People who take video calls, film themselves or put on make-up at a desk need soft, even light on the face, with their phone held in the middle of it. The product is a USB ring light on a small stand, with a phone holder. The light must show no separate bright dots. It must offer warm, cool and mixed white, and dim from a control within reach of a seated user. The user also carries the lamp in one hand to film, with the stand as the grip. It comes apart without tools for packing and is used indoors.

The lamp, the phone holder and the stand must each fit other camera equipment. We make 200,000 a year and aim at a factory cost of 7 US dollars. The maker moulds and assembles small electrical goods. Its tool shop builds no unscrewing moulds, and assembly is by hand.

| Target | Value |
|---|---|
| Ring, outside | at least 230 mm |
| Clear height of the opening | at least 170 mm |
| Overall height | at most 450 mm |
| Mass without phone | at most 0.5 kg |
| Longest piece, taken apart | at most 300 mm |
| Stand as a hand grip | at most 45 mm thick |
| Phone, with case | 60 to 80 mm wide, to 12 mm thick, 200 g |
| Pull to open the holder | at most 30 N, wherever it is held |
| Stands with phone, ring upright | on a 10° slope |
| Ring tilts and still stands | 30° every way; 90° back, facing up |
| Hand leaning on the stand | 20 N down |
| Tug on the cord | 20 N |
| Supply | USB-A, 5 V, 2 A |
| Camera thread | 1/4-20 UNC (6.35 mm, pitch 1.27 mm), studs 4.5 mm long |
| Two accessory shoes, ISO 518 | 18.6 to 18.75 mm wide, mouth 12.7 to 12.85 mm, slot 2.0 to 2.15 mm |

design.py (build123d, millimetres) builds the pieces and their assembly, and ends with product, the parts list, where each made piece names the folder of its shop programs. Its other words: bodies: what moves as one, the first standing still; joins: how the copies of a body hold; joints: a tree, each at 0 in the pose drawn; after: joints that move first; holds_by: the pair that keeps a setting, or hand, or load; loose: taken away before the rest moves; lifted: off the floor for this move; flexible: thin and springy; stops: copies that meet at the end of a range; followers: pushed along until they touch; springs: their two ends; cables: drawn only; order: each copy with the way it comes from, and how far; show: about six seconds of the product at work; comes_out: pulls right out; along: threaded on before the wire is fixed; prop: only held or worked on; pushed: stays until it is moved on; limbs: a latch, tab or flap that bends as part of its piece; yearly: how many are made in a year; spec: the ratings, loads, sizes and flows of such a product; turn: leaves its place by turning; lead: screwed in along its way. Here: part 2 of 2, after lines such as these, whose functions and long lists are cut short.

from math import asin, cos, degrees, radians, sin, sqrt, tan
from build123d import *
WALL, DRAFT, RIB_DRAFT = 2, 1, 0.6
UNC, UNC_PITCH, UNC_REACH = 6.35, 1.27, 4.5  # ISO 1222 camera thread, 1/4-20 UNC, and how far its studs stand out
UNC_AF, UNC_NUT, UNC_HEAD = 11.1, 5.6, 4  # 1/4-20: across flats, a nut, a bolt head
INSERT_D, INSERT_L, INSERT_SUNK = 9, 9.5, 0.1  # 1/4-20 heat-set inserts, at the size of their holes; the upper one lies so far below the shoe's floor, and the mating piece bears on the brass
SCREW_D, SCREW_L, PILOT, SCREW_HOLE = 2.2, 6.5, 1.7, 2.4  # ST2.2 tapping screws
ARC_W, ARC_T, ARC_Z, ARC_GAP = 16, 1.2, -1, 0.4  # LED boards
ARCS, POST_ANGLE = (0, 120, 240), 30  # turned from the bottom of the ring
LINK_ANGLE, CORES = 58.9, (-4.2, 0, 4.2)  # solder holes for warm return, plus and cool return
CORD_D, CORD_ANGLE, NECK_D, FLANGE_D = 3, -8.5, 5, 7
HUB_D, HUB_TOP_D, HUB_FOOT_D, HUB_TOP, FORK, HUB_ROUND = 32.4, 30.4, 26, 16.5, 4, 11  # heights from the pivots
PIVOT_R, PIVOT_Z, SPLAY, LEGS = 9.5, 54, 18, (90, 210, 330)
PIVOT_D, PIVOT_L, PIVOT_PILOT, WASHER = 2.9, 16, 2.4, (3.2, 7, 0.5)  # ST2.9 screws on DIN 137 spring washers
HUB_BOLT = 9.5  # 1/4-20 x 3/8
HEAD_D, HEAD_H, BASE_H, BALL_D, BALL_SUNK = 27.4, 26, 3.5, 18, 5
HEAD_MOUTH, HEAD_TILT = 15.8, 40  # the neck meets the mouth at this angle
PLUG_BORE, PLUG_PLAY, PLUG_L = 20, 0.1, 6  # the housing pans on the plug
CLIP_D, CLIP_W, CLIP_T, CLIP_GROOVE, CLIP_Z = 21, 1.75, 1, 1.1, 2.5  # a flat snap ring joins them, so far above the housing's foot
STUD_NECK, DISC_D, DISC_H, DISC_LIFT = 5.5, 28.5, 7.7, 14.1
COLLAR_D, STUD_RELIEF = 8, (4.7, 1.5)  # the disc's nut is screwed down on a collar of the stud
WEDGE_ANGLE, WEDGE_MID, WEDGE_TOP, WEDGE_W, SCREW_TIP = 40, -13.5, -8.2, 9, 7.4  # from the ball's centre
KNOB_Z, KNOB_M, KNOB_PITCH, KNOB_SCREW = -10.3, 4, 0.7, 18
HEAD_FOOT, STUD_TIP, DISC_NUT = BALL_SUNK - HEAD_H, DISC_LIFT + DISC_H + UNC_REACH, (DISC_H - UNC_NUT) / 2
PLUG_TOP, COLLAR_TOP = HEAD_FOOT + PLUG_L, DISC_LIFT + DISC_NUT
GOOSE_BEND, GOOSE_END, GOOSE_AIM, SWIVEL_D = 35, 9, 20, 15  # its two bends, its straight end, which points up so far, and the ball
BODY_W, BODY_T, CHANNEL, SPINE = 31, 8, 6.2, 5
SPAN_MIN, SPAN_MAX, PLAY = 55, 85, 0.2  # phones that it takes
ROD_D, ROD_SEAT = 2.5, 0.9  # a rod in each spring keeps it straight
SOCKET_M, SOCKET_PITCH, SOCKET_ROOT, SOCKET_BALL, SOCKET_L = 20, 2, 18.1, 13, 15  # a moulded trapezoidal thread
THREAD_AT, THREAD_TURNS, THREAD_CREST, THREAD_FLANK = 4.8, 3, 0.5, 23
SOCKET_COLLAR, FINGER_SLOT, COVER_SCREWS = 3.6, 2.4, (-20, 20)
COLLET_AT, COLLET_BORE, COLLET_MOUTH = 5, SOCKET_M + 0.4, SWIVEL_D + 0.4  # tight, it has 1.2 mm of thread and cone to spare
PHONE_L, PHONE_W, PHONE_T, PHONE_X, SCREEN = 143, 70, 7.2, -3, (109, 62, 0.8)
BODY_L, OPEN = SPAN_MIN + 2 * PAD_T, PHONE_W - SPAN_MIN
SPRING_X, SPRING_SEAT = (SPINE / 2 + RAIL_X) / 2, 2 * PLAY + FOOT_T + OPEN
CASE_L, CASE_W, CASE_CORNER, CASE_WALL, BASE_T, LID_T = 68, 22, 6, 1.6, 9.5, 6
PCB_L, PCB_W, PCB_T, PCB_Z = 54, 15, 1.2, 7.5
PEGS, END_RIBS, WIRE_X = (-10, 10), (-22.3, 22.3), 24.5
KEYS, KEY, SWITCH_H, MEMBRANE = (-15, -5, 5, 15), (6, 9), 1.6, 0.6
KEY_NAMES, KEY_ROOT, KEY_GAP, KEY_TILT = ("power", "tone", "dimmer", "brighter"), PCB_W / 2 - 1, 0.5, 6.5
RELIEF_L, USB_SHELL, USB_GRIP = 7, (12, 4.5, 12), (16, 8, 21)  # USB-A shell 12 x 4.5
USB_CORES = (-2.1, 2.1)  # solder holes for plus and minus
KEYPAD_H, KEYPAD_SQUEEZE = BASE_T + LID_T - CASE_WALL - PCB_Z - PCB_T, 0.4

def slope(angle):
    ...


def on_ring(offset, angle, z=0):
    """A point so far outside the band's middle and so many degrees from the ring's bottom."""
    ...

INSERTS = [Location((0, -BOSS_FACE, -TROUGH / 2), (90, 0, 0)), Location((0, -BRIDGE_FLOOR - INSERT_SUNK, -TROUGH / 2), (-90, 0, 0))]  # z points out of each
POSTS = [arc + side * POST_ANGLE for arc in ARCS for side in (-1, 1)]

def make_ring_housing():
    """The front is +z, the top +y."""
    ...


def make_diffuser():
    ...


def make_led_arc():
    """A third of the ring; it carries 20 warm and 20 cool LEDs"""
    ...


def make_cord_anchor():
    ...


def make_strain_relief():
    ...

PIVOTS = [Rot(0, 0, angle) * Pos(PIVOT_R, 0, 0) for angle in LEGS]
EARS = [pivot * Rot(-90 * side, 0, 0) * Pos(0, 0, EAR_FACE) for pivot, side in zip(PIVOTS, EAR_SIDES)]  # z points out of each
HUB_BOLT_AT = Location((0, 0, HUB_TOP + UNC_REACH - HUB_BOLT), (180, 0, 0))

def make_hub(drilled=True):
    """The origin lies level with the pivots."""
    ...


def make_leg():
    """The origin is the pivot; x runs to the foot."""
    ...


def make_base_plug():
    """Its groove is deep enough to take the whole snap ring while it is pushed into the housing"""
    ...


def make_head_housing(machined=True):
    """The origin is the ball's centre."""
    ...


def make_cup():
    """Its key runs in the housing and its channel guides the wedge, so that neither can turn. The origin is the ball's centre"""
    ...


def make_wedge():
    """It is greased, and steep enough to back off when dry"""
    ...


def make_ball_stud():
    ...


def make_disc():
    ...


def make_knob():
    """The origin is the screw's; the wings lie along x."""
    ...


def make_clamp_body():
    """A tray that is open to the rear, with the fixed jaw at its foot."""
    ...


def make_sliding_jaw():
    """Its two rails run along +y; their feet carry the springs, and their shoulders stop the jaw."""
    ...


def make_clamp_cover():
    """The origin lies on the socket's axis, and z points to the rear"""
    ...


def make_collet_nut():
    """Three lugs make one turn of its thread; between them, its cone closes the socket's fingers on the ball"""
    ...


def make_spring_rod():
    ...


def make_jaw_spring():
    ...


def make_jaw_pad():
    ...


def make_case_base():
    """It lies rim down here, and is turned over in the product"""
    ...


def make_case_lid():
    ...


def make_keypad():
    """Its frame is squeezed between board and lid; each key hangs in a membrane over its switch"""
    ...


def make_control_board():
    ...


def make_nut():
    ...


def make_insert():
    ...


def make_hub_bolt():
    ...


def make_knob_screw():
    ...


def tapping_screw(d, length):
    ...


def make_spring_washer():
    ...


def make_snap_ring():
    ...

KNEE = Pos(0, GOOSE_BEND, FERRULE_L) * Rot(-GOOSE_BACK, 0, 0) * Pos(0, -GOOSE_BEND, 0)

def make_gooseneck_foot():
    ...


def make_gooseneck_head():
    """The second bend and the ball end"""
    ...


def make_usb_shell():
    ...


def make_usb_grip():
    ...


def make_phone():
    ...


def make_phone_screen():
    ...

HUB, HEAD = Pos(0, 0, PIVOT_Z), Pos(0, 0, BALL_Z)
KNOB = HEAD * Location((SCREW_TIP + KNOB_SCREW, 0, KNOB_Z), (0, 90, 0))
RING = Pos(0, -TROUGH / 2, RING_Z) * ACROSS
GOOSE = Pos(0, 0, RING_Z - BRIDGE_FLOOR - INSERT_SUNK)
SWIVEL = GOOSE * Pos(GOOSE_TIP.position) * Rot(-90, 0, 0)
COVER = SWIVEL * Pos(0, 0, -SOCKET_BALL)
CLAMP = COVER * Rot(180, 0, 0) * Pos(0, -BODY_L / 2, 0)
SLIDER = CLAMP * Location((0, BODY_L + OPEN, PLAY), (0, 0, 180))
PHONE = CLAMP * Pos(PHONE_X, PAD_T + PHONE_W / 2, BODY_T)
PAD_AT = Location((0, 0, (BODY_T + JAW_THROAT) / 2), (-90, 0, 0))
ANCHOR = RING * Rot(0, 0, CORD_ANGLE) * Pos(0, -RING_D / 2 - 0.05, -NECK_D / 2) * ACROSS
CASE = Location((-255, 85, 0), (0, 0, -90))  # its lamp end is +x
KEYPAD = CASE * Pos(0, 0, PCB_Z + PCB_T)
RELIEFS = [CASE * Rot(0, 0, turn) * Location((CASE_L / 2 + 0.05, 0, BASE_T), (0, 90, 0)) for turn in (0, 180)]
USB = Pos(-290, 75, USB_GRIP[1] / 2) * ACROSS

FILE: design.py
if __name__ == "__main__":
    leg, insert, arc, pad, spring, rod, relief = make_leg(), make_insert(), make_led_arc(), make_jaw_pad(), make_jaw_spring(), make_spring_rod(), make_strain_relief()
    small_screw, pivot_screw, washer = tapping_screw(SCREW_D, SCREW_L), tapping_screw(PIVOT_D, PIVOT_L), make_spring_washer()
    assembly = Compound(children=[
        HUB * make_hub(),  # Hub-1
        HUB * HUB_BOLT_AT * make_hub_bolt(),  # Hub bolt-1
        *[HUB * pivot * Rot(0, SPLAY, 0) * leg for pivot in PIVOTS],  # Leg
        *[HUB * ear * washer for ear in EARS],  # Spring washer
        *[HUB * ear * Pos(0, 0, WASHER[2]) * pivot_screw for ear in EARS],  # Pivot screw
        HUB * Pos(0, 0, HUB_TOP) * make_base_plug(),  # Base plug-1
        HEAD * Pos(0, 0, HEAD_FOOT + CLIP_Z) * make_snap_ring(),  # Snap ring-1
        HEAD * make_head_housing(),  # Head housing-1
        HEAD * make_wedge(),  # Wedge-1
        HEAD * make_cup(),  # Cup-1
        HEAD * make_ball_stud(),  # Ball stud-1
        KNOB * make_knob(),  # Knob-1
        KNOB * make_knob_screw(),  # Knob screw-1
        HEAD * Pos(0, 0, DISC_LIFT) * make_disc(),  # Disc-1
        HEAD * Pos(0, 0, DISC_LIFT + DISC_NUT) * make_nut(),  # Nut-1
        *[RING * place * insert for place in INSERTS],  # Insert
        RING * make_ring_housing(),  # Ring housing-1
        RING * make_diffuser(),  # Diffuser-1
        *[RING * Location((0, 0, ARC_Z), (0, 0, angle)) * arc for angle in ARCS],  # LED arc
        *[RING * Pos(on_ring(0, angle, ARC_Z + ARC_T)) * small_screw for angle in POSTS],  # Board screw
        ANCHOR * make_cord_anchor(),  # Cord anchor-1
        GOOSE * make_gooseneck_foot(),  # Gooseneck foot-1
        GOOSE * make_gooseneck_head(),  # Gooseneck head-1
        COVER * make_clamp_cover(),  # Clamp cover-1
        COVER * Pos(0, 0, COLLET_AT) * make_collet_nut(),  # Collet nut-1
        *[COVER * Pos(0, y, WALL) * small_screw for y in COVER_SCREWS],  # Cover screw
        CLAMP * make_clamp_body(),  # Clamp body-1
        SLIDER * make_sliding_jaw(),  # Sliding jaw-1
        *[CLAMP * Location((x, SPRING_SEAT, CHANNEL / 2), (-90, 0, 0)) * spring for x in (-SPRING_X, SPRING_X)],  # Jaw spring
        *[CLAMP * Location((x, 0.15 - ROD_SEAT, CHANNEL / 2), (-90, 0, 0)) * rod for x in (-SPRING_X, SPRING_X)],  # Spring rod
        *[place * PAD_AT * pad for place in (CLAMP, SLIDER)],  # Jaw pad
        PHONE * make_phone(),  # Phone-1
        PHONE * Pos(0, 0, PHONE_T - SCREEN[2]) * make_phone_screen(),  # Phone screen-1
        CASE * Location((0, 0, BASE_T), (180, 0, 0)) * make_case_base(),  # Case base-1
        CASE * Pos(0, 0, BASE_T) * make_case_lid(),  # Case lid-1
        CASE * Pos(0, 0, PCB_Z) * make_control_board(),  # Control board-1
        KEYPAD * make_keypad(),  # Keypad-1
        *[place * relief for place in RELIEFS],  # Strain relief
        USB * make_usb_grip(),  # USB plug grip-1
        USB * make_usb_shell(),  # USB plug shell-1
    ])


def at(place, *point):
    return list((place * Pos(*point)).position)


def way(place, *direction):
    return list(Vector(at(place, *direction)) - place.position)


def copies(name, count):
    return [f"{name}-{k + 1}" for k in range(count)]


def made(name, material, finish="black plastic", **more):
    return {name: {"folder": name.lower().replace(" ", "_"), "material": material, "finish": finish, **more}}


def wire(body, colour, *points):
    return {"d": 1, "finish": f"{colour} plastic", "through": [[body, point] for point in points]}


def thread(male, d, pitch, start, end):
    return {"male": male, "d": d, "pitch": pitch, "from": [0, 0, start], "to": [0, 0, end]}


X, Y, Z, BACK_X, BACK_Y, DOWN = [1, 0, 0], [0, 1, 0], [0, 0, 1], [-1, 0, 0], [0, -1, 0], [0, 0, -1]
GOOSENECK = "gooseneck 7 mm x 120 with a 3 mm aluminium core wire, a 1/4-20 stud and a 15 mm ball, holds 0.6 N m"  # to order; hollow it holds 0.2
USB_LEAD = "USB-A plug, moulded on a 3 mm two-core cable, 5 V 2 A"
FOLD, LOOSE, WEDGE_BACK = 90 - SPLAY, 180, 0.9  # the wedge can back off to the housing's wall
SWIVEL_TILT, SWIVEL_SIDE = 33, 27  # the nut meets the gooseneck
OVER_LIP = [0, -cos(radians(15)), sin(radians(15))]
LEG_NAMES = ["rear leg", "left leg", "right leg"]
COLOURS = ("yellow", "red", "white")
CORD = [[-26, -5, 111], [-40, -5, 103], [-71, -5, 91], [-107, -5, 84], [-145, -5, 81], [-215, 0, 66], [-252, 22, 18]]

product = {
    "name": "Desk ring light with tripod and phone holder",
    "yearly": 200000,
    "pieces": {
        **made("Ring housing", "ABS"), **made("Diffuser", "PC", "#c9cbec opal plastic"), **made("LED arc", "FR4", "white"),
        **made("Cord anchor", "TPE", "black rubber"), **made("Strain relief", "TPE", "black rubber"),
        **made("Hub", "PA6-GF30"), **made("Leg", "PA6-GF30"), **made("Knob", "ABS"), **made("Disc", "ABS"),
        **made("Cup", "PA6"), **made("Wedge", "zinc", "zinc"),
        **made("Base plug", "aluminium 6061-T6", "black anodised", threads=[thread(False, UNC, UNC_PITCH, 0, BASE_H + PLUG_L)]),
        **made("Head housing", "aluminium A380", "black paint"),
        **made("Ball stud", "cold-heading steel C10C", "chrome", threads=[thread(True, UNC, UNC_PITCH, COLLAR_TOP + STUD_RELIEF[1], STUD_TIP)]),
        **made("Clamp body", "ABS"), **made("Sliding jaw", "ABS"), **made("Clamp cover", "ABS"), **made("Collet nut", "ABS"),
        **made("Spring rod", "mild steel S235", "zinc steel"),
        **made("Jaw spring", "spring steel", "steel"), **made("Jaw pad", "rubber EPDM", "black rubber"),
        **made("Case base", "ABS"), **made("Case lid", "ABS"), **made("Keypad", "silicone", "opal silicone"), **made("Control board", "FR4", "green"),
        "Insert": {"bought": f"knurled heat-set insert 1/4-20 UNC x {INSERT_L}", "material": "brass", "finish": "brass", "grams": 2.8, "threads": [thread(False, UNC, UNC_PITCH, 0, -INSERT_L)]},
        "Nut": {"bought": "hexagon nut 1/4-20 UNC, ASME B18.2.2", "material": "steel", "finish": "zinc steel", "grams": 3.3, "threads": [thread(False, UNC, UNC_PITCH, 0, UNC_NUT)]},
        "Hub bolt": {"bought": "hexagon bolt 1/4-20 UNC x 3/8, ASME B18.2.1", "material": "steel", "finish": "zinc steel", "grams": 5, "threads": [thread(True, UNC, UNC_PITCH, 0, -HUB_BOLT)]},
        "Knob screw": {"bought": f"ISO4017 M{KNOB_M}x{KNOB_SCREW}"},
        "Pivot screw": {"bought": f"TAPPING {PIVOT_D}x{PIVOT_L}", "finish": "blackened steel"},
        "Spring washer": {"bought": "DIN137 M3", "finish": "blackened steel"},
        "Snap ring": {"bought": f"flat snap ring SB {PLUG_BORE} for bores, {CLIP_W} x {CLIP_T}", "material": "spring steel", "finish": "blackened steel", "grams": 0.8, "flexible": True},
        "Board screw": {"bought": f"TAPPING {SCREW_D}x{SCREW_L}", "finish": "blackened steel"},
        "Cover screw": {"bought": f"TAPPING {SCREW_D}x{SCREW_L}", "finish": "blackened steel"},
        "Gooseneck foot": {"bought": GOOSENECK, "material": "steel", "finish": "black paint", "grams": 11, "threads": [thread(True, UNC, UNC_PITCH, 0, -UNC_REACH)]},
        "Gooseneck head": {"bought": GOOSENECK, "material": "steel", "finish": "black paint", "grams": 19},
        "USB plug grip": {"bought": USB_LEAD, "material": "PVC", "finish": "black plastic", "grams": 6},
        "USB plug shell": {"bought": USB_LEAD, "material": "stainless steel 304", "finish": "nickel", "grams": 1},
        "Phone": {"bought": "smartphone, 5 inch", "material": "aluminium", "finish": "#d8d8d8 plastic", "grams": 135, "prop": True},
        "Phone screen": {"bought": "smartphone, 5 inch", "material": "glass", "finish": "black plastic", "grams": 13, "prop": True},
    },
    "bodies": {
        "frame": ["Hub-1"],
        **{name: [f"Leg-{k + 1}"] for k, name in enumerate(LEG_NAMES)},
        "housing": ["Head housing-1", "Snap ring-1"], "knob": ["Knob-1", "Knob screw-1"], "wedge": ["Wedge-1"], "cup": ["Cup-1"],
        "ring": ["Ball stud-1", "Disc-1", "Nut-1", *copies("Insert", 2), "Ring housing-1", "Diffuser-1", *copies("LED arc", 3), *copies("Board screw", 6),
                 "Cord anchor-1", "Gooseneck foot-1"],
        "neck": ["Gooseneck head-1"],
        "clamp": ["Clamp cover-1", "Clamp body-1", *copies("Cover screw", 2), *copies("Jaw spring", 2), *copies("Spring rod", 2), "Jaw pad-1"],
        "collet": ["Collet nut-1"], "jaw": ["Sliding jaw-1", "Jaw pad-2"], "phone": ["Phone-1", "Phone screen-1"],
    },

    "joins": [
        ["Hub-1", "Hub bolt-1", "overmould"], ["Knob-1", "Knob screw-1", "overmould"], ["Disc-1", "Nut-1", "overmould"],
        *[[insert, "Ring housing-1", "press"] for insert in copies("Insert", 2)],  # pressed in hot
        ["Diffuser-1", "Ring housing-1", "snap"], ["Snap ring-1", "Head housing-1", "snap"],
        ["Jaw pad-1", "Clamp body-1", "glue"], ["Jaw pad-2", "Sliding jaw-1", "glue"], ["Case lid-1", "Case base-1", "snap"],
    ],
    "joints": [
        *[{"name": name, "type": "hinge", "on": "frame", "moves": name, "at": at(HUB * pivot, 0, 0, 0), "axis": way(pivot, *Y), "range": [0, FOLD],
           "holds_by": ["Hub-1", f"Leg-{k + 1}"], "lifted": True} for k, (name, pivot) in enumerate(zip(LEG_NAMES, PIVOTS))],
        # The wedge presses the plug down on the snap ring as it lifts the cup, so the knob locks pan and ball together
        {"name": "pan", "type": "hinge", "on": "frame", "moves": "housing", "at": at(HEAD, 0, 0, PLUG_TOP), "axis": Z, "after": {"knob": LOOSE}, "holds_by": ["Wedge-1", "Base plug-1"]},
        {"name": "knob", "type": "screw", "on": "housing", "moves": "knob", "at": at(KNOB, 0, 0, 0), "axis": X, "pitch": KNOB_PITCH, "range": [0, 3600], "comes_out": True},
        {"name": "wedge", "type": "slide", "on": "housing", "moves": "wedge", "at": at(HEAD, 0, 0, PLUG_TOP), "axis": X, "range": [-0.1, WEDGE_BACK]},
        {"name": "cup", "type": "slide", "on": "housing", "moves": "cup", "at": at(HEAD, 0, 0, WEDGE_MID), "axis": DOWN, "range": [0, WEDGE_BACK * slope(WEDGE_ANGLE)]},
        {"name": "head", "type": "ball", "on": "housing", "moves": "ring", "at": at(HEAD, 0, 0, 0), "axis": Z,
         "range": {"tilt": [-HEAD_TILT, HEAD_TILT], "lean": [-HEAD_TILT, 90], "turn": [-180, 180]}, "after": {"knob": LOOSE}, "holds_by": ["Cup-1", "Ball stud-1"]},
        {"name": "neck", "type": "ball", "on": "ring", "moves": "neck", "at": at(GOOSE * KNEE, 0, 0, 0), "axis": Z,
         "range": {"tilt": [-60, 60], "lean": [-60, 30], "turn": [-28, 28]}, "holds_by": ["Gooseneck foot-1", "Gooseneck head-1"]},
        {"name": "swivel", "type": "ball", "on": "neck", "moves": "clamp", "at": at(SWIVEL, 0, 0, 0), "axis": Y,
         "range": {"tilt": [-SWIVEL_SIDE, SWIVEL_SIDE], "lean": [GOOSE_AIM - SWIVEL_TILT, GOOSE_AIM + SWIVEL_TILT], "turn": [-180, 180]},
         "after": {"collet": LOOSE}, "holds_by": ["Clamp cover-1", "Gooseneck head-1"]},
        {"name": "collet", "type": "screw", "on": "clamp", "moves": "collet", "at": at(SWIVEL, 0, 0, 0), "axis": Y, "pitch": SOCKET_PITCH, "range": [0, 360 * THREAD_TURNS], "comes_out": True},
        {"name": "jaw", "type": "slide", "on": "clamp", "moves": "jaw", "at": at(SLIDER, 0, 0, 0), "axis": Z, "range": [-OPEN, SPAN_MAX - PHONE_W]},
        {"name": "phone", "type": "slide", "on": "clamp", "moves": "phone", "at": at(PHONE, 0, 0, 0), "axis": OVER_LIP, "range": [0, 100], "after": {"jaw": SPAN_MAX - PHONE_W}, "loose": True},
    ],
    "stops": [
        *[{"joint": name, "at": end, "between": [f"Leg-{k + 1}", "Hub-1"]} for k, name in enumerate(LEG_NAMES) for end in (0, FOLD)],
        *[{"joint": "jaw", "at": end, "between": ["Sliding jaw-1", "Clamp body-1"]} for end in (-OPEN, SPAN_MAX - PHONE_W)],
    ],
    "followers": [{"joint": "wedge", "between": ["Wedge-1", "Knob screw-1"], "pushed": True},  # the load on the cup also drives it back
                  {"joint": "cup", "between": ["Cup-1", "Wedge-1"], "toward": 1}],
    "limbs": [{"name": f"{name} key", "of": "Keypad-1", "box": [[x - KEY[0] / 2 - 0.5, MEMBRANE - KEY_ROOT, 1], [x + KEY[0] / 2 + 0.5, KEY_ROOT - MEMBRANE, 2 * KEYPAD_H]],
               "at": at(KEYPAD, x, MEMBRANE - KEY_ROOT, KEYPAD_H), "axis": way(KEYPAD, *BACK_X), "range": [0, KEY_TILT]} for x, name in zip(KEYS, KEY_NAMES)],
    "springs": [{"copy": f"Jaw spring-{k + 1}", "from": ["jaw", at(CLAMP, x, SPRING_SEAT, CHANNEL / 2)], "to": ["clamp", at(CLAMP, x, BODY_L - WALL, CHANNEL / 2)]}
                for k, x in enumerate((-SPRING_X, SPRING_X))],
    "cables": [
        {"d": CORD_D, "finish": "black rubber", "through": [*[["ring", at(ANCHOR, 0, 0, z), way(ANCHOR, *Z)] for z in (-4.5, 1)], *[["frame", p] for p in CORD],
                                                            *[["frame", at(RELIEFS[0], 0, 0, z), way(RELIEFS[0], *DOWN)] for z in (RELIEF_L + 2, -3.2)]]},
        {"d": CORD_D, "finish": "black rubber", "through": [*[["frame", at(RELIEFS[1], 0, 0, z), way(RELIEFS[1], *Z)] for z in (-3.2, RELIEF_L + 2)],
                                                            ["frame", [-272, 155, USB_GRIP[1] / 2], BACK_X], ["frame", at(USB, 0, 0, -USB_GRIP[2] - RELIEF_L), BACK_Y]]},
        *[wire("ring", colour, at(ANCHOR, 0, 0, -4.5), *[at(RING, *on_ring(*point)) for point in ((ARC_W / 2 + 1.5, -7, 1), (ARC_W / 2 + 1.5, -1, 2), (s + 1.5, 0, 2), (s, 0, ARC_Z + ARC_T))])
          for s, colour in zip(CORES, COLOURS)],
        *[wire("ring", colour, *[at(RING, *on_ring(s, arc + a, ARC_Z + ARC_T + up)) for a, up in ((LINK_ANGLE, 0), (60, 1.2), (120 - LINK_ANGLE, 0))])
          for arc in ARCS for s, colour in zip(CORES, COLOURS)],
        *[wire("frame", colour, at(relief, 0, 0, -3.2), at(CASE, 1.08 * x, 0.8 * y, BASE_T + 0.7), at(CASE, x, y, PCB_Z + PCB_T))
          for relief, x, rows, colours in ((RELIEFS[0], WIRE_X, CORES, COLOURS), (RELIEFS[1], -WIRE_X, USB_CORES, ("red", "black"))) for y, colour in zip(rows, colours)],
    ],
    "order": [
        {"put": ["Hub bolt-1"]}, {"put": ["Hub-1"], "from": DOWN, "travel": 25},
        *[step for k, pivot in enumerate(PIVOTS, 1) for step in (
            {"put": [f"Leg-{k}"], "from": way(pivot, *X), "travel": 20},
            *[{"put": [f"{name}-{k}"], "from": way(EARS[k - 1], *Z), "travel": 25} for name in ("Spring washer", "Pivot screw")])],
        {"group": "wing knob", "steps": [{"put": ["Knob screw-1"]}, {"put": ["Knob-1"], "from": X, "travel": 15}]},
        {"group": "platform", "steps": [{"put": ["Nut-1"]}, {"put": ["Disc-1"], "from": Z, "travel": 15}]},
        {"group": "pan base", "steps": [{"put": ["Base plug-1"]}, {"put": ["Snap ring-1"], "from": Z, "travel": 10}]},
        {"group": "ball head", "steps": [  # ball, cup, wedge and plug go in greased
            {"put": ["Head housing-1"]}, *[{"put": [copy], "from": DOWN, "travel": 55} for copy in ("Ball stud-1", "Cup-1", "Wedge-1", "@pan base")],
            {"put": ["@wing knob"], "from": X, "travel": 15}, {"put": ["@platform"], "from": Z, "travel": 20}]},
        {"put": ["@ball head"], "from": Z, "travel": 15},
        {"group": "lamp", "steps": [
            {"put": ["Ring housing-1"]}, {"put": ["Insert-1"], "from": DOWN, "travel": 15}, {"put": ["Insert-2"], "from": Z, "travel": 15},
            *[{"put": put, "from": BACK_Y, "travel": 20} for put in (["Cord anchor-1"], copies("LED arc", 3), copies("Board screw", 6), ["Diffuser-1"])]]},
        {"put": ["@lamp"], "from": Z, "travel": 15},
        {"group": "phone clamp", "steps": [
            {"put": ["Clamp body-1"]},
            *[{"put": put, "from": Y, "travel": 25} for put in (["Sliding jaw-1"], copies("Spring rod", 2) + copies("Jaw spring", 2), ["Clamp cover-1"], copies("Cover screw", 2))],
            {"put": ["Jaw pad-1"], "from": Z, "travel": 20}, {"put": ["Jaw pad-2"], "from": DOWN, "travel": 20}]},
        {"group": "holder", "steps": [
            {"put": ["Gooseneck foot-1", "Gooseneck head-1"]}, {"put": ["Collet nut-1"], "along": "Gooseneck head-1"},
            {"put": ["@phone clamp"], "from": BACK_Y, "travel": 25, "lead": SOCKET_PITCH, "at": at(SWIVEL, 0, 0, 0)}]},
        {"put": ["@holder"], "path": [[0, 0, 15], [0, -80, 0]]},  # it is screwed in first and bent afterwards
        # Controller, plug and lamp are wired together before case and diffuser are shut
        {"group": "controller", "steps": [
            {"put": ["Case base-1"]},
            *[{"put": put, "from": Z, "travel": 20} for put in (["Control board-1"], copies("Strain relief", 2), ["Keypad-1"], ["Case lid-1"])]]},
        {"put": ["@controller"], "from": Z, "travel": 20},
        {"put": ["USB plug grip-1", "USB plug shell-1"], "from": Z, "travel": 20},
        {"put": ["Phone-1", "Phone screen-1"], "from": BACK_X, "travel": 100},
    ],
    "spec": {
        "volts": 5, "watts": 9,
        "mates": [["Base plug-1", "1/4-20"], ["Ball stud-1", "1/4-20"], ["Hub bolt-1", "1/4-20"], ["Gooseneck foot-1", "1/4-20"]],
        "work": [{"drive": "jaw", "by": "hand", "out": "jaw", "travel": SPAN_MAX - SPAN_MIN}],
        "loads": [{"on": "Head housing-1", "newtons": 20, "way": DOWN}, {"on": "Clamp body-1", "newtons": 2, "way": DOWN}, {"joint": "knob", "newton_metres": 0.6}],
    },
    "show": [
        {"move": {"power key": KEY_TILT}, "seconds": 0.2}, {"move": {"power key": 0}, "seconds": 0.2}, {"light": True, "seconds": 0.7},
        {"move": {"jaw": SPAN_MAX - PHONE_W}, "seconds": 0.7}, {"move": {"jaw": 0}, "seconds": 0.5},
        {"move": {"knob": LOOSE}, "seconds": 0.6}, {"move": {"head.tilt": -20, "pan": 30}, "seconds": 1.2},
        {"move": {"knob": 0, "collet": LOOSE}, "seconds": 0.6}, {"move": {"swivel.turn": 90}, "seconds": 1.2}, {"move": {"collet": 0}, "seconds": 0.4},
    ],
}
